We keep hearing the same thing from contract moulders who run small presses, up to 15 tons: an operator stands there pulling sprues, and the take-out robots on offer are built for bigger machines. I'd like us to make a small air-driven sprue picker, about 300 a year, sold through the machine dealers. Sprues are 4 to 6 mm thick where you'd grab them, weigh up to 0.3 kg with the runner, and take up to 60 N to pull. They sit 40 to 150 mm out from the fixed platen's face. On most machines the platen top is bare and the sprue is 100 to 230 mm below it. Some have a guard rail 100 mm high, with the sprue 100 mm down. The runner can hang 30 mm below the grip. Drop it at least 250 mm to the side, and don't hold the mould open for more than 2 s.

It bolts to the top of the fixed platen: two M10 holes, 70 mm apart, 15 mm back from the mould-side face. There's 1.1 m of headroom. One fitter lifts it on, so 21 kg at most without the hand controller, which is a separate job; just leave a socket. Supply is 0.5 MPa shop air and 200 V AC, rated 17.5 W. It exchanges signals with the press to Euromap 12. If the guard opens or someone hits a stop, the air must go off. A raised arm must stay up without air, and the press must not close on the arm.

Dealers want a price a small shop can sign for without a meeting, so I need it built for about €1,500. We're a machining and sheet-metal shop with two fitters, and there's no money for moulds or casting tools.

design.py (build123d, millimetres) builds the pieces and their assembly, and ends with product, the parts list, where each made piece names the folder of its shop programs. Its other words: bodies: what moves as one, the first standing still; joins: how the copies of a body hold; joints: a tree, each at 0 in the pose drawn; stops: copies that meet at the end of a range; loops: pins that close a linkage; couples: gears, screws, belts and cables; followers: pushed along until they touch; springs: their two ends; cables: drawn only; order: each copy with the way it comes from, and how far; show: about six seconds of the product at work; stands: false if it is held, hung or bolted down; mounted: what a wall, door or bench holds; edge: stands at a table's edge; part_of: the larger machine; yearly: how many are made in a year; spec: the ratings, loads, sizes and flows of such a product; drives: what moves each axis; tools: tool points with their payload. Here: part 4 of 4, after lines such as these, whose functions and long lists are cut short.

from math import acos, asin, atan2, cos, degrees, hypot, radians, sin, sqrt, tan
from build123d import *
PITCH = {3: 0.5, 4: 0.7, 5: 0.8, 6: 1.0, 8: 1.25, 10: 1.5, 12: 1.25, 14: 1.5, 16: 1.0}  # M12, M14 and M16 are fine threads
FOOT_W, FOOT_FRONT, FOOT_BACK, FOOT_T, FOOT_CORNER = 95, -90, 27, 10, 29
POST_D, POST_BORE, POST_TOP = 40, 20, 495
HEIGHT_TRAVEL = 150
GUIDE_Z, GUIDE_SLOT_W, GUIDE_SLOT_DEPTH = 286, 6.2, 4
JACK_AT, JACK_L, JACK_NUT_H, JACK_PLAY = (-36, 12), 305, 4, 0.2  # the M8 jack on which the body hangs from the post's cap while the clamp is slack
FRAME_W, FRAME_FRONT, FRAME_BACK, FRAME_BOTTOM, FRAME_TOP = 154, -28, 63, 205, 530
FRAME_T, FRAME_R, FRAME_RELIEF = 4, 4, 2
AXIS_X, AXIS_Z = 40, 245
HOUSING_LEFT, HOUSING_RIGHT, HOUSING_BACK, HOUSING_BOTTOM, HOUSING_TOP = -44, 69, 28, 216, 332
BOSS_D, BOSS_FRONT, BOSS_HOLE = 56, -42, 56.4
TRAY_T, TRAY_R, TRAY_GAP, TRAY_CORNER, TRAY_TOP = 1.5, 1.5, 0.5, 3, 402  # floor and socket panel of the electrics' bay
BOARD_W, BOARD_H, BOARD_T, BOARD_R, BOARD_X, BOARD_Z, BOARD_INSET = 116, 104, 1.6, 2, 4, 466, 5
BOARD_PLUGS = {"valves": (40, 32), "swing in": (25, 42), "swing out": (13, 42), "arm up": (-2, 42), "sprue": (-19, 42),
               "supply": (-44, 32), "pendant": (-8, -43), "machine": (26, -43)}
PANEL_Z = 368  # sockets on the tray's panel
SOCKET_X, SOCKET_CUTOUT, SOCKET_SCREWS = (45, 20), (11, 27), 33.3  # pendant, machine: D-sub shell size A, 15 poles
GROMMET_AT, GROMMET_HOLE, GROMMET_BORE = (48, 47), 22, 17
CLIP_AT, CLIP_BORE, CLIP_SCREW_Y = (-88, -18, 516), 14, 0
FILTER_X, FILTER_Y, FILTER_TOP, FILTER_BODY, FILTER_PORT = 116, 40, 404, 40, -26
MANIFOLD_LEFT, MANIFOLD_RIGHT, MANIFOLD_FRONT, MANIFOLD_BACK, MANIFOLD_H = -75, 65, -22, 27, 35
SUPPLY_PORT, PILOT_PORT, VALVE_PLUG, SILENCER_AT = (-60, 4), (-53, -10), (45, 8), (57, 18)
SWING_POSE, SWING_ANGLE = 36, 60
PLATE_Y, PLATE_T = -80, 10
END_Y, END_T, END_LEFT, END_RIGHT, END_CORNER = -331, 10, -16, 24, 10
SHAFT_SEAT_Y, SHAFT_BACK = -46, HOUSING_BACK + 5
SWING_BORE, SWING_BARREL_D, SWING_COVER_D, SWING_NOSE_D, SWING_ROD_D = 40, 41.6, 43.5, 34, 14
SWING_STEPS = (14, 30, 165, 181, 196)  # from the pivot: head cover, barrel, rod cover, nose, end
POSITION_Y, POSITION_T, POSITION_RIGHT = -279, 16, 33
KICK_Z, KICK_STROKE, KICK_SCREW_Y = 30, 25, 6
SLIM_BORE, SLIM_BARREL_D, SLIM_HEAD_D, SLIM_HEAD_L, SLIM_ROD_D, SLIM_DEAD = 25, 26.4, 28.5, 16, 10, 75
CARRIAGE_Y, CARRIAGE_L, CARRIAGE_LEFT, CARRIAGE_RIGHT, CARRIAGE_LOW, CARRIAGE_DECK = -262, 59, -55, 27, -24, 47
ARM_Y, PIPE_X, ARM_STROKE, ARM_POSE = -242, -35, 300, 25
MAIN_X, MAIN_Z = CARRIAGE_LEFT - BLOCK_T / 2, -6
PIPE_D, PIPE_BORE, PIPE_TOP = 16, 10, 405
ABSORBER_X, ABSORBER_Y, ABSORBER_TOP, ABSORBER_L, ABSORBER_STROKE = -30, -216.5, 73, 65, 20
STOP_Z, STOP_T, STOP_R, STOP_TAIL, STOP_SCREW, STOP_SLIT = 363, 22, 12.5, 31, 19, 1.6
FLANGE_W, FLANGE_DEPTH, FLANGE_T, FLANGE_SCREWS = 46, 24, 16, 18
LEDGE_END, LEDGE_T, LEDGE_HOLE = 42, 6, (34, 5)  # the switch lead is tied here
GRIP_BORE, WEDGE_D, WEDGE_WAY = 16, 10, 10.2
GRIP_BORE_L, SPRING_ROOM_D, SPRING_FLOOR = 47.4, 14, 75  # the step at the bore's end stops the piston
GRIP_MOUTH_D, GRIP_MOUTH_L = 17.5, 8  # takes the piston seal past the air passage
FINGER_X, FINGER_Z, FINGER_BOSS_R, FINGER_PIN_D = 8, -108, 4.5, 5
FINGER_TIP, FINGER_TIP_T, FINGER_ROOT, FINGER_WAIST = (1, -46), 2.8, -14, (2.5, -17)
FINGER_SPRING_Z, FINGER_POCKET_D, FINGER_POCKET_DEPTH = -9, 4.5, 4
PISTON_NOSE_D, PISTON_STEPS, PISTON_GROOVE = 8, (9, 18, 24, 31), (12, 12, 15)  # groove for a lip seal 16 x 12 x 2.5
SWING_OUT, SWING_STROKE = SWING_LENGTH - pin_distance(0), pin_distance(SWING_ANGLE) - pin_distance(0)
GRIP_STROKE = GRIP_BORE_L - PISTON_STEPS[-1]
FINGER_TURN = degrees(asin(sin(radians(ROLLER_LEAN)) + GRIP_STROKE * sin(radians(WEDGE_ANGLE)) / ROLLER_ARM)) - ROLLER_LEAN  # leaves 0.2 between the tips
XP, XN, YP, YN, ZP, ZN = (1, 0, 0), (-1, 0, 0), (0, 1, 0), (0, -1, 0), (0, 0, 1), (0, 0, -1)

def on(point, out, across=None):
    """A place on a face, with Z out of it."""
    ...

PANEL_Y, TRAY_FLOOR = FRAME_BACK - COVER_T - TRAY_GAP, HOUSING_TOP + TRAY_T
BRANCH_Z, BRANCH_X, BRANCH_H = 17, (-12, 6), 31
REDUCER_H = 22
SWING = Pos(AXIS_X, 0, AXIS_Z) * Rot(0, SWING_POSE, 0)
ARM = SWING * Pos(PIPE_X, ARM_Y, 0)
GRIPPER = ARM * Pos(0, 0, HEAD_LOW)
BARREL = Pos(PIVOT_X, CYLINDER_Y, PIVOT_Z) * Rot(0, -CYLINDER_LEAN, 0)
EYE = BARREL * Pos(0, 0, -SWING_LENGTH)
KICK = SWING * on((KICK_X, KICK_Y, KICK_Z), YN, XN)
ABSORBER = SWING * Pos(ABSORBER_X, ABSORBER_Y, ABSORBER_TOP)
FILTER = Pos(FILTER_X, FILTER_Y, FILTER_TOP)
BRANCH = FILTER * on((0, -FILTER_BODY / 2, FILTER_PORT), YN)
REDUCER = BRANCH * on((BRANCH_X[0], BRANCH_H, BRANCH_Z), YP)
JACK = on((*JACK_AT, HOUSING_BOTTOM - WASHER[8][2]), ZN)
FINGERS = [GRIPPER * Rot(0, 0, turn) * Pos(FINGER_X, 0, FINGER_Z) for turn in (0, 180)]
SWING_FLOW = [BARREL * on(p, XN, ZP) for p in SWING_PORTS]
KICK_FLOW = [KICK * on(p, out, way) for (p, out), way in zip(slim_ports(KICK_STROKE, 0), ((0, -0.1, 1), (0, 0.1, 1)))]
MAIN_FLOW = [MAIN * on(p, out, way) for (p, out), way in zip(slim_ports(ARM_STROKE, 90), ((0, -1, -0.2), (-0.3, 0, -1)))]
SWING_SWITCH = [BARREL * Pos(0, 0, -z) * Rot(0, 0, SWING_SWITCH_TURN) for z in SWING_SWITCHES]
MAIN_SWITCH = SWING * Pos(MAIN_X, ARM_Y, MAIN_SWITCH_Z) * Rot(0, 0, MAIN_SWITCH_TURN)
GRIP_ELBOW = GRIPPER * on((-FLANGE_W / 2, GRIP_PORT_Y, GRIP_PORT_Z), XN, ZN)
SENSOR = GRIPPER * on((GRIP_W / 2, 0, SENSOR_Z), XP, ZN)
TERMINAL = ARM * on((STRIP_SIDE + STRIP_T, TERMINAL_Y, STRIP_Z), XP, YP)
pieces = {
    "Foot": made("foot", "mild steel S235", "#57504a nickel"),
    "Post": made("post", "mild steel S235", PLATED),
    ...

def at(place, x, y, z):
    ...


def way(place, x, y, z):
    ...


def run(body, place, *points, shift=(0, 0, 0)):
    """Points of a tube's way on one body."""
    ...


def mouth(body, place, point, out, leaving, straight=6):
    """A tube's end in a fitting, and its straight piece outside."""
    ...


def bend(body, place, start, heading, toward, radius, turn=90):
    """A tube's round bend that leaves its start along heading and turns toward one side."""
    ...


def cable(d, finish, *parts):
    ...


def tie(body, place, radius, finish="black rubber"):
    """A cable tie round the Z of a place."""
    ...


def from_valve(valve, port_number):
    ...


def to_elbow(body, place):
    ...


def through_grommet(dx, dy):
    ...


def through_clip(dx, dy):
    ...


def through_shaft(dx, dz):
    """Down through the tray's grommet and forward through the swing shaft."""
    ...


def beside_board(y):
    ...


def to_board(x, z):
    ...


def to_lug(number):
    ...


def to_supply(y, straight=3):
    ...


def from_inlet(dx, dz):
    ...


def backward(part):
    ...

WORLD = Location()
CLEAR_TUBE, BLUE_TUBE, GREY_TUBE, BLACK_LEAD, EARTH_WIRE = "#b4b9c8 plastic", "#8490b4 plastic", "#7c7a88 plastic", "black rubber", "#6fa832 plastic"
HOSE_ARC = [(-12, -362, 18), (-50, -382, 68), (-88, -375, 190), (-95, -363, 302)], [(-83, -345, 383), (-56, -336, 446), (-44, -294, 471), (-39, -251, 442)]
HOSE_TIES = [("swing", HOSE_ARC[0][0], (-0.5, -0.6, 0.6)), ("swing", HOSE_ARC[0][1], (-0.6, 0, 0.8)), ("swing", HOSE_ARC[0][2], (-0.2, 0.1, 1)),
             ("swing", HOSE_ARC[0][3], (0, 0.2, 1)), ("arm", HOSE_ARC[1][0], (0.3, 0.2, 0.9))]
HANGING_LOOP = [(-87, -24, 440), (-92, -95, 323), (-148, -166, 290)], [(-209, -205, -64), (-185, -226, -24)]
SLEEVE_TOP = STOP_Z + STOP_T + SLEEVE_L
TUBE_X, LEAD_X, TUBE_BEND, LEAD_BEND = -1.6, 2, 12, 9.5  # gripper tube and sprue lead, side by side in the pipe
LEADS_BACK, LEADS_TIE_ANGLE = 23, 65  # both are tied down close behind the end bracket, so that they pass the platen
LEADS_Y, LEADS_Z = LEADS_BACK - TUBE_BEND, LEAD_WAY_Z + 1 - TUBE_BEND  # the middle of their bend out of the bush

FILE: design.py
def hose(shift):
    return run("swing", SWING, *HOSE_ARC[0], shift=shift) + run("arm", SWING, *HOSE_ARC[1], shift=shift)


def loop(dx, dy, dz):
    return run("body", WORLD, *HANGING_LOOP[0], shift=(dx, dy, dz)) + run("carriage", SWING, *HANGING_LOOP[1], shift=(dx, -dy, -dz))

def down_pipe(dx):
    """Down the pipe, out through the end bracket's bush and down again behind it."""
    foot = (dx, LEADS_Y - TUBE_BEND, LEADS_Z + 2 * TUBE_BEND)
    return [*[("arm", at(ARM, *point), way(ARM, *ZN)) for point in ((dx, 0, PIPE_TOP - 2), foot)],
            *bend("arm", ARM, foot, ZN, YP, TUBE_BEND), *bend("arm", ARM, (dx, LEADS_Y, LEADS_Z + TUBE_BEND), YP, ZN, TUBE_BEND)]


def to_terminal():
    """The sprue lead's loop behind the gripper, and its low bow into the terminal block, which stays under the carriage."""
    end = (ARM.inverse() * TERMINAL * Pos(0, 8, 3.5)).position
    rise = Vector(LEAD_X + 2 * LEAD_BEND, LEADS_BACK, end.Z)
    return [*bend("arm", ARM, (LEAD_X, LEADS_BACK, LEADS_Z), ZN, XP, LEAD_BEND, 180), ("arm", at(ARM, *rise), way(ARM, *ZP)),
            *bend("arm", ARM, rise, ZP, end - rise, (end - rise).length / 2, 180)]


# Supply rails
#   200 V AC, 0.09 A: power inlet (switch, 1 A fuse in the live core) to the power supply; earth from the inlet to the tray's stud, the frame's stud and the supply.
#   24 V DC, 1 A: power supply to the control board; 5 V, 0.1 A from the board's regulator.
#   24 V DC switched, 0.3 A: through the pendant's stop button, the moulding machine's emergency stop and its guard switch, in series and wired without the
#     controller; it feeds all six solenoids and the mould-close and cycle-start relays.
#   Air, 0.5 MPa: inlet fitting, filter regulator, 8 mm tube to the manifold's dump valve, 4 mm tube to its pilot port. When the switched rail drops, the dump valve
#     shuts off the supply and vents all cylinders; it fills them again slowly, and only after a start from the pendant. An arm that is up hangs in its end lock.
# Drives and sensors
#   Dump, swing-in, swing-out, arm, kick, gripper solenoids (42 mA each): transistors Q1 to Q6 (BC817, 500 mA), by the manifold's seven-core lead.
#   Mould-close and cycle-start relays K1 and K2: Q7 and Q8; their contacts go to the machine socket.
#   Mould-area-free relay K3: fed straight by the arm-up or the swing-out switch; its contact lies in series with K1's.
#   Swing-in, swing-out, arm-up and sprue switches: filtered 24 V inputs of the board, each by its own two-core lead, on plugs of 2, 3, 4 and 5 poles.
#   Mould open, automatic, reject, emergency stop and guard: filtered 24 V inputs, by the machine socket.
# The pendant is a unit of its own and is left out: its circuits end at its socket
cables = [
    # air supply
    cable(8, BLUE_TUBE, mouth("body", BRANCH, (BRANCH_X[1], BRANCH_H, BRANCH_Z), YP, True, 30),
          run("body", WORLD, (114, 3, 540), (93, 4, 581), (36, 4, 625), (-8, 4, 629), (-48, 4, 608)), mouth("body", WORLD, (*SUPPLY_PORT, FRAME_TOP + MANIFOLD_H + 6), ZP, False)),
    cable(4, CLEAR_TUBE, mouth("body", REDUCER, (0, 0, REDUCER_H), ZP, True, 40),
          run("body", WORLD, (100, 1, 540), (88, 2, 578), (35, -1, 621), (-6, -4, 621), (-40, -8, 603)), mouth("body", WORLD, (*PILOT_PORT, FRAME_TOP + MANIFOLD_H + 6), ZP, False)),
    # main cylinder
    cable(6, BLUE_TUBE, from_valve("arm", 0), run("body", WORLD, (-48, -12, 624), (-80, -19, 588)), through_clip(2, -3), loop(2, -3, 2),
          run("carriage", SWING, (-121, -244, 14), (-88, -252, 56), (-78, -259, 100), (-78, -259, 230)), to_elbow("carriage", MAIN_FLOW[1])),
    cable(6, GREY_TUBE, from_valve("arm", 1), run("body", WORLD, (-48, -4, 626), (-80, -13, 590)), through_clip(2, 3), loop(2, 3, -3),
          run("carriage", SWING, (-152, -256, -14), (-122, -284, -2), (-100, -286, 2)), to_elbow("carriage", MAIN_FLOW[0])),
    cable(3, BLACK_LEAD, backward(to_board(*BOARD_PLUGS["arm up"])), run("body", WORLD, (20, 55, 499), (37, 53, 500)), backward(through_grommet(-5, 0)),
          run("body", WORLD, (10, 40, 588), (-72, 0, 607), (-95, -15, 575)), through_clip(-4, 0), loop(-4, 0, 0),
          run("carriage", SWING, (-124, -240, 19), (-93, -247, 60), (-84, -253, 100), (-84, -253, 230)), mouth("carriage", MAIN_SWITCH, (SLIM_BARREL_D / 2 + 4, 0, -13), ZN, False)),
    # swing cylinder
    cable(6, CLEAR_TUBE, from_valve("swing", 0), run("body", WORLD, (-7, -26, 594), (-4, -46, 565)), to_elbow("swing barrel", SWING_FLOW[0])),
    cable(6, CLEAR_TUBE, from_valve("swing", 1), run("body", WORLD, (-13, -16, 603), (-13, -42, 560), (-6, -40, 510)),
          run("swing barrel", BARREL, (-46, 6, -45), (-36, -5, -80)), to_elbow("swing barrel", SWING_FLOW[1])),
    *[cable(3, BLACK_LEAD, mouth("swing barrel", place, (SWING_BARREL_D / 2 + 4, 0, 11), ZP, True, 2), run("swing barrel", BARREL, *along_barrel),
            run("body", WORLD, (x, -42, 530), (x + 2, -30, 580), (x + 18, 10, 592), (38, 40, 570)), through_grommet(*hole), run("body", WORLD, *inside), to_board(*BOARD_PLUGS[plug]))
      for place, along_barrel, x, hole, inside, plug in (
          (SWING_SWITCH[0], [(-24, -14, -14)], 8, (-3, -4), [(36, 52, 492), (-6, 55, 494)], "swing in"),
          (SWING_SWITCH[1], [(-33, -9, -80), (-36, -14, -45)], 3, (1, -5), [(39, 52, 487), (4, 57, 492)], "swing out"))],
    # kick cylinder
    *[cable(4, CLEAR_TUBE, from_valve("kick", i), run("body", WORLD, (38, 26 + 5 * i, 596 - 6 * i)), through_grommet(5 - i, -2 + 5 * i), beside_board(43 + 5 * i),
            through_shaft(4 - 5 * i, -2.5 - 2 * i), run("swing", SWING, (-5, -362, -3 - 4 * i), (9, -392, -1 - 4 * i)), run("position", SWING, (42, -406, 9 - 4 * i), *last), to_elbow("position", KICK_FLOW[i]))
      for i, last in ((0, [(72, -385, 20), (77, -345, 18)]), (1, [(66, -402, 22)]))],
    # gripper
    cable(4, GREY_TUBE, from_valve("gripper", 0), run("body", WORLD, (28, 26, 604)), through_grommet(0, 5), beside_board(53), through_shaft(-4, 2),
          hose((-5, 3, 4)), down_pipe(TUBE_X), bend("arm", ARM, (TUBE_X, LEADS_BACK, LEADS_Z), ZN, XN, TUBE_BEND),
          run("arm", GRIPPER, (-44, 22, -6), (-65, 10, -20), (-60, 6, -36), (-42, -2, -38)), mouth("arm", GRIP_ELBOW, (15, 0, 8), XP, False, 3)),
    cable(3, BLACK_LEAD, backward(to_board(*BOARD_PLUGS["sprue"])), run("body", WORLD, (27, 57, 492), (48, 52, 450), (59, 38, 400)), through_shaft(1.5, 3.5), hose((0, 0, 0)),
          down_pipe(LEAD_X), to_terminal()),
    cable(10, BLACK_LEAD, [("swing", at(SWING, 0, END_Y - 1, 1), way(SWING, *YN))], hose((0, 0, 0)), [("arm", at(ARM, 1, 0, SLEEVE_TOP), way(ARM, *ZN))]),  # conduit
    cable(2.5, BLACK_LEAD, mouth("arm", SENSOR, (-5, 0, 2), XN, True, 2), run("arm", GRIPPER, (24, -2, -26), (34, -2, -32), (45, 1, -25), (45, 7, -12), (41, 9, -5)),
          mouth("arm", TERMINAL, (0, -8, 3.5), YN, False, 3)),
    # supply and signals inside the body
    cable(5, "#e4e2df plastic", mouth("body", WORLD, (*VALVE_PLUG, FRAME_TOP + MANIFOLD_H + 11), ZP, True, 3), run("body", WORLD, (44, 28, 597)), through_grommet(0, 0),
          run("body", WORLD, (42, 55, 486), (10, 56, 476), (-22, 56, 490)), to_board(*BOARD_PLUGS["valves"])),
    *[cable(2, colour, from_inlet(dx, 15), run("body", WORLD, (-34 + dx, 28, 394), (-48, 38 - dx, 404), (-60, 37 - dx, 424), (-64, 22, 446 - dx), (-64, 14 + y, 448 - dx)), to_supply(y))
      for colour, dx, y in (("#7a4a28 plastic", -4, -16), ("#2a55b0 plastic", 0, -8))],
    cable(2, EARTH_WIRE, from_inlet(10, -15), run("body", WORLD, (-11, 28, 346), (-12, 36, 338.5), (-21, 45, 337)), to_lug(3)),
    cable(2, EARTH_WIRE, backward(to_lug(4)), run("body", WORLD, (-68, 46, 346), (-68, 45, 400), (-68, 38, 450)), to_lug(1)),
    cable(2, EARTH_WIRE, backward(to_lug(2)), to_supply(0, 1)),
    *[cable(2, colour, backward(to_supply(y)), run("body", WORLD, (-60, 28, 452 - dx), (-50, 48, 459 - dx), (20, 52, 462 - dx), (44 - dx, 54, 482)),
            to_board(BOARD_PLUGS["supply"][0] + dx, BOARD_PLUGS["supply"][1]))
      for colour, y, dx in (("#c0281e plastic", 16, -2), ("black plastic", 8, 2))],
    *[cable(4, "#8d8d90 plastic", mouth("body", WORLD, (x, PANEL_Y - TRAY_T - 8, PANEL_Z), YN, True, 1),
            run("body", WORLD, (x - 6, 37, 383), (BOARD_X - BOARD_PLUGS[plug][0] + 12, 53, 408)), to_board(*BOARD_PLUGS[plug]))
      for x, plug in zip(SOCKET_X, ("pendant", "machine"))],
    # cable ties
    *[tie("carriage", SWING * Pos(MAIN_X - 3, ARM_Y - 3.5, z), SLIM_BARREL_D / 2 + 6) for z in (100, 230)],
    *[tie(body, SWING * Plane(origin=Vector(point) + Vector(-1.5, 1, 1), z_dir=along).location, 7.5) for body, point, along in HOSE_TIES],
    tie("body", Pos(*GROMMET_AT, FRAME_TOP - FRAME_T - 3), GROMMET_BORE / 2 + 1),  # behind the grommet and the bushes: strain relief
    tie("body", on((AXIS_X, SHAFT_BACK + 3, AXIS_Z), YP), 8), tie("arm", ARM * Pos(0, LEADS_Y, LEADS_Z) * Rot(-LEADS_TIE_ANGLE, 0, 0) * on((0, 0, TUBE_BEND), YP), 4),
    *[tie(body, place * Plane(origin=point, z_dir=along).location, radius) for body, place, point, along, radius in (
        ("body", WORLD, HANGING_LOOP[0][2], (-0.6, -0.8, 0.1), 8), ("carriage", SWING, HANGING_LOOP[1][0], (-0.1, -0.7, 0.7), 8),
        ("carriage", SWING, HANGING_LOOP[1][1], (0.7, -0.3, 0.6), 8), ("carriage", SWING, (-122, -243, 16), (0.75, -0.2, 0.6), 6),
        ("body", WORLD, (91, 3, 580), (-0.55, 0, 0.8), 7.5), ("body", WORLD, (36, 2, 624), (-0.9, 0, 0.35), 7.5),
        *[("body", WORLD, Vector(CLIP_AT) + Vector(0, 0, dz), ZP, 7.5) for dz in (10, -10)], ("swing barrel", BARREL, (-35, -6, -80), (-0.1, 0.1, 1), 5.5),
        ("swing", SWING, (-5, -362, -5), (0.1, -1, 0), 5), ("position", SWING, (42, -406, 7), (0.95, 0, 0.3), 5))],
    tie("arm", GRIPPER * on((LEDGE_HOLE[0] + 6.5, LEDGE_HOLE[1], LEDGE_T / 2 - FLANGE_T - 1), YP), 6.5, "white plastic"),
]


# ================================================================ the product
def copies(name, *numbers):
    return [f"{name}-{n}" for n in numbers]


def each(name, count):
    return copies(name, *range(1, count + 1))


def put(names, direction=None, travel=30, **more):
    names = [names] if isinstance(names, str) else names
    return {"put": names, **({"from": [round(v, 5) for v in direction], "travel": travel} if direction else {}), **more}


def group(name, direction, travel, *steps):
    return [{"group": name, "steps": list(steps)}, put(f"@{name}", direction, travel)]


def flow(number, elbow, place):
    return put([f"Flow control-{number}", elbow], tuple(way(place, *ZP)), 15)


def slide(name, on_body, moves, point, axis, low, high, **more):
    return {"name": name, "type": "slide", "on": on_body, "moves": moves, "at": list(point), "axis": list(axis), "range": [low, high], **more}


def hinge(name, on_body, moves, point, axis, low, high, **more):
    return {"name": name, "type": "hinge", "on": on_body, "moves": moves, "at": list(point), "axis": list(axis), "range": [low, high], **more}


def stop(joint, value, a, b):
    return {"joint": joint, "at": value, "between": [a, b]}


RIGHT, LEFT, ARM_UP, ARM_DOWN = (tuple(way(SWING, *d)) for d in (XP, XN, ZP, ZN))
ROD_OUT, EYE_SIDE = tuple(way(BARREL, *ZN)), tuple(way(BARREL, *XP))
POSITION_RANGE = (END_Y + END_T - POSITION_Y, PLATE_Y - CARRIAGE_Y - CARRIAGE_L)
ARM_DOWN_TRAVEL = ARM_STROKE - ARM_POSE
JACK_RATIO = PITCH[8] / 360
AIR, GRIP_FORCE, GRIP_LOSS = 0.5, 40, 41  # N/mm2; N at the finger tips; N that return spring and seal take
TOOL_POINT = at(GRIPPER, FINGER_X + FINGER_TIP[0], 0, FINGER_Z + FINGER_TIP[1] + 1)


def air(inlet, outlet, bore):
    return {"of": "air", "bar": 10 * AIR, "in": list(inlet), "out": list(outlet), "bore": bore}


def thrust(bore, rod=0):
    return round(AIR * 3.1416 * (bore ** 2 - rod ** 2) / 4)


product = {
    "name": "Pneumatic sprue picker robot",
    "yearly": 300,
    "pieces": pieces,
    "bodies": {
        "stand": ["Foot-1", "Post-1", "Gusset-1", *each("Washer M10", 2), *each("Spring washer M10", 2), *each("Foot screw", 2), "Post cap-1", *each("Cap screw", 2)],
        "body": ["Swing housing-1", "Guide screw-1", *each("Swing bearing outer ring", 2), "Frame-1", *each("Washer M6", 4), *each("Post clamp screw", 2),
                 *each("Frame screw", 2), "Power supply-1", *each("Screw M3x8", 6), *each("Inlet screw", 2), *each("Lock nut M3", 2), *each("Jack screw", 4),
                 *each("Toothed washer", 2), *each("Earth terminal", 4), *each("Earth nut", 2), "Screw M4x10-1", "Grommet-1", "Tube clip-1",
                 *each("Screw M4x8", 12), "Rear cover-1", *each("Clinch nut", 8), "Tray-1", "Tray grommet-1", "Board carrier-1", *each("Standoff", 4), "Control board-1",
                 "Power inlet-1", "Pendant socket-1", "Machine socket-1", "Valve manifold-1", *each("Manifold screw", 4), "Dump valve-1", "Arm valve-1", "Swing valve-1",
                 "Gripper valve-1", "Kick valve-1", *each("Valve screw", 10), "Silencer-1", "Filter bracket-1", *each("Screw M4x6", 2), "Filter regulator-1", "Regulator knob-1",
                 "Filter bowl-1", "Regulator nut-1", "Branch elbow-1", "Reducer fitting-1", "Inlet fitting-1", "Pivot stud-1", *copies("Washer M8", 3, 4, 5, 6),
                 "Pivot screw-1", "Lock nut M8-2"],
        "jack": ["Jack rod-1", *each("Jack nut", 2), "Lock nut M8-3"],
        "swing": ["Swing shaft-1", "Guide rod-1", "Swing plate-1", "End plate-1", "Shaft spacer-1", "Shaft circlip-1", *each("Swing bearing inner ring", 2),
                  "Swing plate key-1", "Hub screw-1", "End plate key-1", *each("Set screw M6", 2), "Guide rod screw-1",
                  "Crank pin-1", *each("Washer M8", 2), "Spring washer M8-1", "Crank screw-1", "Lock nut M8-1",
                  *each("Eye bearing inner ring", 2), *each("Shaft cable bush", 2)],
        "swing barrel": ["Swing cylinder-1", *each("Swing switch", 2), *each("Swing switch band", 2), *each("Flow control", 2), *each("Flow elbow 6", 2)],
        "swing rod": ["Swing piston rod-1", "Eye nut-1", "Rod eye-1", "Screw M4x25-1", *each("Eye bearing outer ring", 2)],
        "position": ["Position plate-1", "Clamp lever-1", "Kick cylinder-1", *each("Cylinder screw", 2), *copies("Flow control", 5, 6), *each("Flow elbow 4", 2)],
        "carriage": ["Carriage-1", "Kick piston rod-1", *each("Rod nut", 2), "Kick collar-1", "Kick buffer-1", "Kick bracket-1", *each("Washer M5", 2),
                     *each("Bracket screw", 2), "Nose bush-1", "Shaft bushing-1", "Rod bushing-1", *each("Bushing circlip", 2), *each("Pipe bushing", 2), "Main cylinder-1",
                     *copies("Cylinder screw", 3, 4), *copies("Flow control", 3, 4), *copies("Flow elbow 6", 3, 4), "Arm switch-1", "Arm switch band-1",
                     "Shock absorber-1", "Absorber nut-1", "Stop screw-1", "Stop nut-1"],
        "plunger": ["Absorber plunger-1"],
        "arm": ["Side pipe-1", "Main piston rod-1", *copies("Rod nut", 3, 4), "End bracket-1", "Set screw M5-1", "Hose sleeve-1", "Terminal bracket-1",
                *copies("Screw M4x10", 2, 3), "Tab screw-1", "Terminal block-1", *each("Terminal screw", 2), "Gripper body-1", *copies("Screw M4x25", 2, 3), "Flange seal-1",
                "Return spring-1", "Front support plate-1", "Rear support plate-1", *each("Support screw", 4), *each("Pivot collar", 2), "Gripper elbow-1",
                "Sprue switch-1", "Switch screw-1", "Arm cable bush-1"],
        "down stop": ["Stop block-1", "Clamp lever-2"],
        "piston": ["Wedge piston-1", "Piston seal-1"],
        "right finger": ["Finger-1", "Roller-1", "Roller pin-1", "Finger spring-1"],
        "left finger": ["Finger-2", "Roller-2", "Roller pin-2"],
    },
    "joins": [
        ["Post-1", "Foot-1", "weld"], ["Gusset-1", "Foot-1", "weld"], ["Gusset-1", "Post-1", "weld"],  # MAG fillet welds
        *[[ring_name, "Swing housing-1", "press"] for ring_name in each("Swing bearing outer ring", 2)],
        # A push fit on the h6 shaft; spacer and circlip locate it between the two bearings
        *[[ring_name, "Swing shaft-1", "press"] for ring_name in each("Swing bearing inner ring", 2)],
        *[[ring_name, "Rod eye-1", "clamp"] for ring_name in each("Eye bearing outer ring", 2)],
        *[[ring_name, "Crank pin-1", "press"] for ring_name in each("Eye bearing inner ring", 2)],
        *[[bushing, "Carriage-1", "press"] for bushing in ["Nose bush-1", "Shaft bushing-1", *each("Pipe bushing", 2)]],
        ["Swing plate-1", "Swing shaft-1", "clamp"],
        *[[insert, "Rear cover-1", "press"] for insert in each("Clinch nut", 6)],  # self-clinching: the sheet flows into their undercut
        *[[insert, "Board carrier-1", "press"] for insert in copies("Clinch nut", 7, 8) + each("Standoff", 4)],
        *[[bush, "Swing shaft-1", "press"] for bush in each("Shaft cable bush", 2)], ["Arm cable bush-1", "End bracket-1", "press"],
        *[[f"Roller pin-{n}", f"Finger-{n}", "press"] for n in (1, 2)],
        *[[band, "Swing cylinder-1", "clamp"] for band in each("Swing switch band", 2)],
        ["Arm switch band-1", "Main cylinder-1", "clamp"],
        ["Reducer fitting-1", "Branch elbow-1", "press"],  # its stem is held by the push-in collet and sealed like a tube
    ],
    "joints": [
        slide("height", "stand", "body", (0, 0, GUIDE_Z), ZP, 0, HEIGHT_TRAVEL, holds_by=["Swing housing-1", "Post-1"]),
        hinge("jack", "body", "jack", JACK.position, ZP, 0, HEIGHT_TRAVEL / JACK_RATIO),  # turned by its two jammed nuts under the housing
        # With the crank pin in the outer hole; moved to the inner hole it gives 80 degrees
        hinge("swing", "body", "swing", (AXIS_X, BOSS_FRONT, AXIS_Z), YP, -SWING_POSE, SWING_ANGLE - SWING_POSE),
        hinge("swing cylinder pivot", "body", "swing barrel", BARREL.position, YP, -10, 10),  # a free pivot, of which the crank lets 11 degrees be used
        slide("swing cylinder", "swing barrel", "swing rod", at(BARREL, 0, 0, -SWING_STEPS[4]), ROD_OUT, -SWING_OUT, SWING_STROKE - SWING_OUT),
        # With the kick drawn back; for a full kick the last 25 toward the swing plate stay free
        slide("position", "swing", "position", at(SWING, 0, POSITION_Y, 0), YP, *POSITION_RANGE, holds_by=["Position plate-1", "Swing shaft-1"]),
        slide("kick", "position", "carriage", KICK.position, YP, 0, KICK_STROKE),
        slide("arm", "carriage", "arm", at(ARM, 0, 0, 0), ARM_DOWN, -ARM_POSE, ARM_DOWN_TRAVEL),  # set lower, the down stop ends it sooner on the stop screw
        slide("down stop", "arm", "down stop", at(ARM, 0, 0, STOP_Z), ARM_DOWN, 0, ARM_DOWN_TRAVEL, holds_by=["Stop block-1", "Side pipe-1"]),
        slide("absorber", "carriage", "plunger", ABSORBER.position, ARM_DOWN, 0, ABSORBER_STROKE),
        slide("gripper", "arm", "piston", at(GRIPPER, 0, 0, -PISTON_STEPS[1]), ARM_DOWN, 0, GRIP_STROKE),
        hinge("right finger", "arm", "right finger", FINGERS[0].position, YP, 0, FINGER_TURN),
        hinge("left finger", "arm", "left finger", FINGERS[1].position, YN, 0, FINGER_TURN),
    ],
    "loops": [{"between": ["swing rod", "swing"], "at": list(EYE.position), "axis": list(YP)}],
    "couples": [{"follows": "height", "drive": "jack", "ratio": JACK_RATIO, "between": ["Post cap-1", "Jack rod-1"]}],
    "stops": [
        stop("height", 0, "Guide screw-1", "Post-1"), stop("height", HEIGHT_TRAVEL, "Guide screw-1", "Post-1"),
        stop("swing", -SWING_POSE, "Swing piston rod-1", "Swing cylinder-1"), stop("swing", SWING_ANGLE - SWING_POSE, "Swing piston rod-1", "Swing cylinder-1"),
        stop("position", POSITION_RANGE[0], "Position plate-1", "End plate-1"), stop("position", POSITION_RANGE[1], "Carriage-1", "Swing plate-1"),
        stop("kick", 0, "Kick piston rod-1", "Kick cylinder-1"), stop("kick", KICK_STROKE, "Kick piston rod-1", "Kick cylinder-1"),
        stop("arm", -ARM_POSE, "Main piston rod-1", "Main cylinder-1"), stop("arm", ARM_DOWN_TRAVEL, "Stop block-1", "Stop screw-1"),
        stop("down stop", 0, "Stop block-1", "Hose sleeve-1"), stop("down stop", ARM_DOWN_TRAVEL, "Stop block-1", "Stop screw-1"),
        stop("gripper", 0, "Wedge piston-1", "End bracket-1"), stop("gripper", GRIP_STROKE, "Wedge piston-1", "Gripper body-1"),
    ],
    "followers": [
        {"joint": "right finger", "between": ["Roller-1", "Wedge piston-1"], "toward": -1},
        {"joint": "left finger", "between": ["Roller-2", "Wedge piston-1"], "toward": -1},
        {"joint": "absorber", "between": ["Absorber plunger-1", "Stop block-1"], "toward": -1},
    ],
    "springs": [
        {"copy": "Return spring-1", "from": ["arm", list(at(GRIPPER, 0, 0, -SPRING_FLOOR))], "to": ["piston", list(at(GRIPPER, 0, 0, -PISTON_STEPS[-1]))]},
        {"copy": "Finger spring-1", **{end: [body, list(at(place, FINGER_POCKET_DEPTH - FINGER_BOSS_R, 0, FINGER_SPRING_Z))]
                                       for end, body, place in zip(("from", "to"), ("right finger", "left finger"), FINGERS)}},
    ],
    "drives": [
        {"joint": "swing", "by": ["Swing cylinder-1", "Swing piston rod-1"], "rated": 35, "peak": 60, "speed": 170},
        {"joint": "kick", "by": ["Kick cylinder-1", "Kick piston rod-1"], "rated": thrust(SLIM_BORE, SLIM_ROD_D), "peak": thrust(SLIM_BORE), "speed": 250},
        # The brake is the cylinder's end lock, which holds the arm at the top of its stroke only; its pin is left out
        {"joint": "arm", "by": ["Main cylinder-1", "Main piston rod-1"], "rated": thrust(SLIM_BORE, SLIM_ROD_D), "peak": thrust(SLIM_BORE), "speed": 1000, "brake": True},
        {"joint": "gripper", "by": ["Gripper body-1", "Wedge piston-1"], "rated": thrust(GRIP_BORE) - GRIP_LOSS, "peak": thrust(GRIP_BORE), "speed": 120},
    ],
    "tools": [{"on": "Finger-1", "at": list(TOOL_POINT), "payload_kg": 0.3}],
    "cables": cables,
    "order": [  # "wound": the switch bands are wrapped round the barrel and closed by the holder's screw
        put("Foot-1"), put("Post-1", ZP, 15), put("Gusset-1", (0, -0.7071, 0.7071)),
        put(each("Washer M10", 2), ZP), put(each("Spring washer M10", 2), ZP), put(each("Foot screw", 2), ZP, 40),
        *group("housing", ZP, POST_TOP - HOUSING_BOTTOM + 5, put("Swing housing-1"),
               put(["Swing bearing outer ring-1", "Swing bearing inner ring-1"], YN), put(["Swing bearing outer ring-2", "Swing bearing inner ring-2"], YP)),
        put("Guide screw-1", XP, 60),
        *group("tray", ZP, POST_TOP - HOUSING_TOP + 5, put("Tray-1"), put("Tray grommet-1", ZP), put("Screw M4x8-8", ZN, 15),
               *[put(name, ZP, 12) for name in ("Toothed washer-2", "Earth terminal-3", "Earth terminal-4", "Earth nut-2")],
               put("Power inlet-1", YP), put(["Pendant socket-1", "Machine socket-1"], YN, 15),
               put(each("Inlet screw", 2), YP, 15), put(each("Jack screw", 4), YP, 15), put(each("Lock nut M3", 2), YN, 15)),
        put(copies("Screw M4x8", 9, 10), ZP),
        put("Washer M8-6", ZP),
        *group("jack", ZP, JACK_L, put("Jack rod-1"), put("Lock nut M8-3", ZN, 145), put("Post cap-1", ZP, 20)), put(each("Cap screw", 2), ZP),
        *[put(name, ZN, 15) for name in ("Washer M8-5", "Jack nut-1", "Jack nut-2")],
        *group("frame", YN, 115, put("Frame-1"), put("Power supply-1", YP, 90), put(each("Screw M3x8", 2), XN),
               put("Screw M4x10-1", XN), *[put(name, XP, 12) for name in ("Toothed washer-1", "Earth terminal-1", "Earth terminal-2", "Earth nut-1")]),
        put(each("Washer M6", 4), YN), put(each("Frame screw", 2), YN), put(each("Post clamp screw", 2), YN, 60),
        put("Grommet-1", ZP), put("Tube clip-1", XN), put("Screw M4x8-1", XN),
        put("Pivot stud-1", YN),
        *group("swing cylinder", YN, 40, put(["Swing cylinder-1", "Swing piston rod-1"]), put("Eye nut-1", ROD_OUT), put("Rod eye-1", ROD_OUT),
               put(["Eye bearing outer ring-1", "Eye bearing inner ring-1"], YN), put(["Eye bearing outer ring-2", "Eye bearing inner ring-2"], YP),
               put("Screw M4x25-1", EYE_SIDE, 40), put("Crank pin-1", YN), put(each("Swing switch band", 2), in_place="wound"),
               put(each("Swing switch", 2), tuple(way(SWING_SWITCH[0], *XP)), 15),
               *[flow(i + 1, f"Flow elbow 6-{i + 1}", place) for i, place in enumerate(SWING_FLOW)]),
        put("Washer M8-3", YN), put("Pivot screw-1", YN, 65), put("Washer M8-4", YP, 20), put("Lock nut M8-2", YP, 20),
        *group("swing frame", YN, 125, put("Swing shaft-1"), put("Swing plate key-1", LEFT, 10), put("Swing plate-1", YP, 120), put("Hub screw-1", ARM_DOWN, 45),
               put("Guide rod-1", YN), put("Guide rod screw-1", YP), put("Shaft spacer-1", YP, 90)),
        put("Shaft circlip-1", YP, 15), put("Shaft cable bush-1", YN, 15), put("Shaft cable bush-2", YP, 15),
        put("Washer M8-1", YN), put("Spring washer M8-1", YN), put("Crank screw-1", YN, 65), put("Washer M8-2", YP, 20), put("Lock nut M8-1", YP, 20),
        *group("carriage", YN, 140, put("Carriage-1"), put("Nose bush-1", YN), put("Shaft bushing-1", YP, 45), put("Rod bushing-1", YN, 65), put("Bushing circlip-1", YN, 35),
               put("Bushing circlip-2", YP, 25), put("Pipe bushing-1", ARM_DOWN, 40), put("Pipe bushing-2", ARM_UP, 40),
               put("Kick bracket-1", RIGHT), put(each("Washer M5", 2), RIGHT), put(each("Bracket screw", 2), RIGHT),
               *group("stop screw", ARM_UP, 25, put("Stop screw-1"), put("Stop nut-1", ARM_DOWN, 25)),
               put(["Shock absorber-1", "Absorber plunger-1", "Absorber nut-1"], ARM_UP, 50)),
        put("Position plate-1", YN, 75), put("End plate key-1", RIGHT, 10), put("End plate-1", YN), put(each("Set screw M6", 2), RIGHT), put("Clamp lever-1", RIGHT, 35),
        *group("kick cylinder", YN, 135, put(["Kick cylinder-1", "Kick piston rod-1"]), put("Rod nut-1", YP, 45), put("Kick collar-1", YP, 40), put("Kick buffer-1", YP)),
        put(each("Cylinder screw", 2), RIGHT, 45), put("Rod nut-2", YP, 15),
        *[flow(i + 5, f"Flow elbow 4-{i + 1}", place) for i, place in enumerate(KICK_FLOW)],
        *group("main cylinder", LEFT, 30, put(["Main cylinder-1", "Main piston rod-1"]), put("Rod nut-3", ARM_DOWN), put("Arm switch band-1", in_place="wound"),
               put("Arm switch-1", tuple(way(MAIN_SWITCH, *XP)), 15)),
        put(copies("Cylinder screw", 3, 4), LEFT, 45),
        *[flow(i + 3, f"Flow elbow 6-{i + 3}", place) for i, place in enumerate(MAIN_FLOW)],
        *group("pipe", ARM_DOWN, 440, put("End bracket-1"), put("Side pipe-1", ARM_UP), put("Set screw M5-1", YN), put("Arm cable bush-1", YP, 15),
               put("Terminal bracket-1", YN, 45), put(copies("Screw M4x10", 2, 3) + ["Tab screw-1"], YN), put("Terminal block-1", RIGHT), put(each("Terminal screw", 2), RIGHT)),
        put("Rod nut-4", ARM_DOWN, 15), put("Stop block-1", ARM_UP, 50), put("Clamp lever-2", RIGHT, 35), put("Hose sleeve-1", ARM_UP),
        *group("gripper", ARM_DOWN, 20, put("Gripper body-1"), put("Return spring-1", ARM_UP, 80),
               *group("piston", ARM_UP, 105, put("Wedge piston-1"), put("Piston seal-1", ARM_UP, 20)), put("Flange seal-1", ARM_UP, 10),
               put("Rear support plate-1", YP),
               *[step for n, out in ((1, RIGHT), (2, LEFT)) for step in (
                   *group(f"finger {n}", out, 25, put(f"Finger-{n}"), put(f"Roller-{n}", ARM_UP, 15), put(f"Roller pin-{n}", YN, 20), put(f"Pivot collar-{n}", YN, 20)),
                   *[put("Finger spring-1", LEFT, 15)] * (n == 1))],
               put("Front support plate-1", YN), put(each("Support screw", 4), YN),
               put("Gripper elbow-1", LEFT, 15)),
        put(copies("Screw M4x25", 2, 3), ARM_DOWN, 28), put("Sprue switch-1", RIGHT, 15), put("Switch screw-1", RIGHT, 15),
        *group("board", YP, 45, put("Board carrier-1"), put(copies("Clinch nut", 7, 8), ZN, 10), put(each("Standoff", 4), YN, 15),
               put("Control board-1", YP, 15), put(copies("Screw M3x8", 3, 4, 5, 6), YP)),
        put(copies("Screw M4x8", 11, 12), ZP),
        put("Valve manifold-1", ZP), put(each("Manifold screw", 4), ZP, 45), put(["Dump valve-1", "Swing valve-1", "Kick valve-1"], ZP),
        put(["Arm valve-1", "Gripper valve-1"], ZP), put(each("Valve screw", 10), ZP, 35), put("Silencer-1", ZP, 15),
        *group("cover", YP, 45, put("Rear cover-1"), put(each("Clinch nut", 3), XP, 10), put(copies("Clinch nut", 4, 5, 6), XN, 10)),
        put(copies("Screw M4x8", 2, 3, 4), XN, 12), put(copies("Screw M4x8", 5, 6, 7), XP, 12),
        put("Filter bracket-1", XP), put(each("Screw M4x6", 2), XP),
        *group("air unit", ZN, 50, put(["Filter regulator-1", "Regulator knob-1", "Filter bowl-1"]), put("Branch elbow-1", YN, 15), put("Inlet fitting-1", YP, 15)),
        put("Regulator nut-1", ZP, 45), put("Reducer fitting-1", ZP, 20),
    ],
    "show": [
        {"move": {"swing": -SWING_POSE, "arm": -ARM_POSE}, "seconds": 0.7},
        {"move": {"arm": ARM_DOWN_TRAVEL}, "seconds": 0.8},
        {"move": {"kick": KICK_STROKE}, "seconds": 0.3},
        {"move": {"gripper": GRIP_STROKE}, "seconds": 0.3},
        {"move": {"kick": 0}, "seconds": 0.3},
        {"move": {"arm": -ARM_POSE}, "seconds": 0.8},
        {"move": {"swing": SWING_ANGLE - SWING_POSE}, "seconds": 0.8},
        {"move": {"arm": ARM_DOWN_TRAVEL}, "seconds": 0.7},
        {"move": {"gripper": 0}, "seconds": 0.3},
        {"move": {"arm": 0}, "seconds": 0.7},
        {"move": {"swing": 0}, "seconds": 0.4},
    ],
    "stands": False,
    "part_of": "injection moulding machine",  # bolted on its fixed platen, but sold apart from it
    "mounted": ["Foot-1", *each("Foot screw", 2)],
    "edge": [0, -1, -FOOT_FRONT],
    "spec": {
        "grams": 18500, "volts": 200, "watts": 17.5,
        "flows": [  # between these two the air runs through tubes, the manifold and a valve
            air(at(FILTER, 0, FILTER_BODY / 2 + 12, FILTER_PORT), at(BRANCH, BRANCH_X[1], BRANCH_H - 8, BRANCH_Z), 4),
            air(at(GRIP_ELBOW, 11, 0, 8), at(GRIPPER, 0, (GRIP_MOUTH_D + PISTON_NOSE_D) / 4, -GRIP_MOUTH_L / 2), 2),
        ],
        "loads": [{"on": "Gripper body-1", "newtons": 60, "way": list(YP)}],  # pulling the sprue out of the mould
        "work": [{"drive": "gripper", "by": "fluid", "out": "right finger", "travel": round(FINGER_TURN), "newtons": -GRIP_FORCE * FINGER_TIP[1], "rated": thrust(GRIP_BORE)}],
    },
}
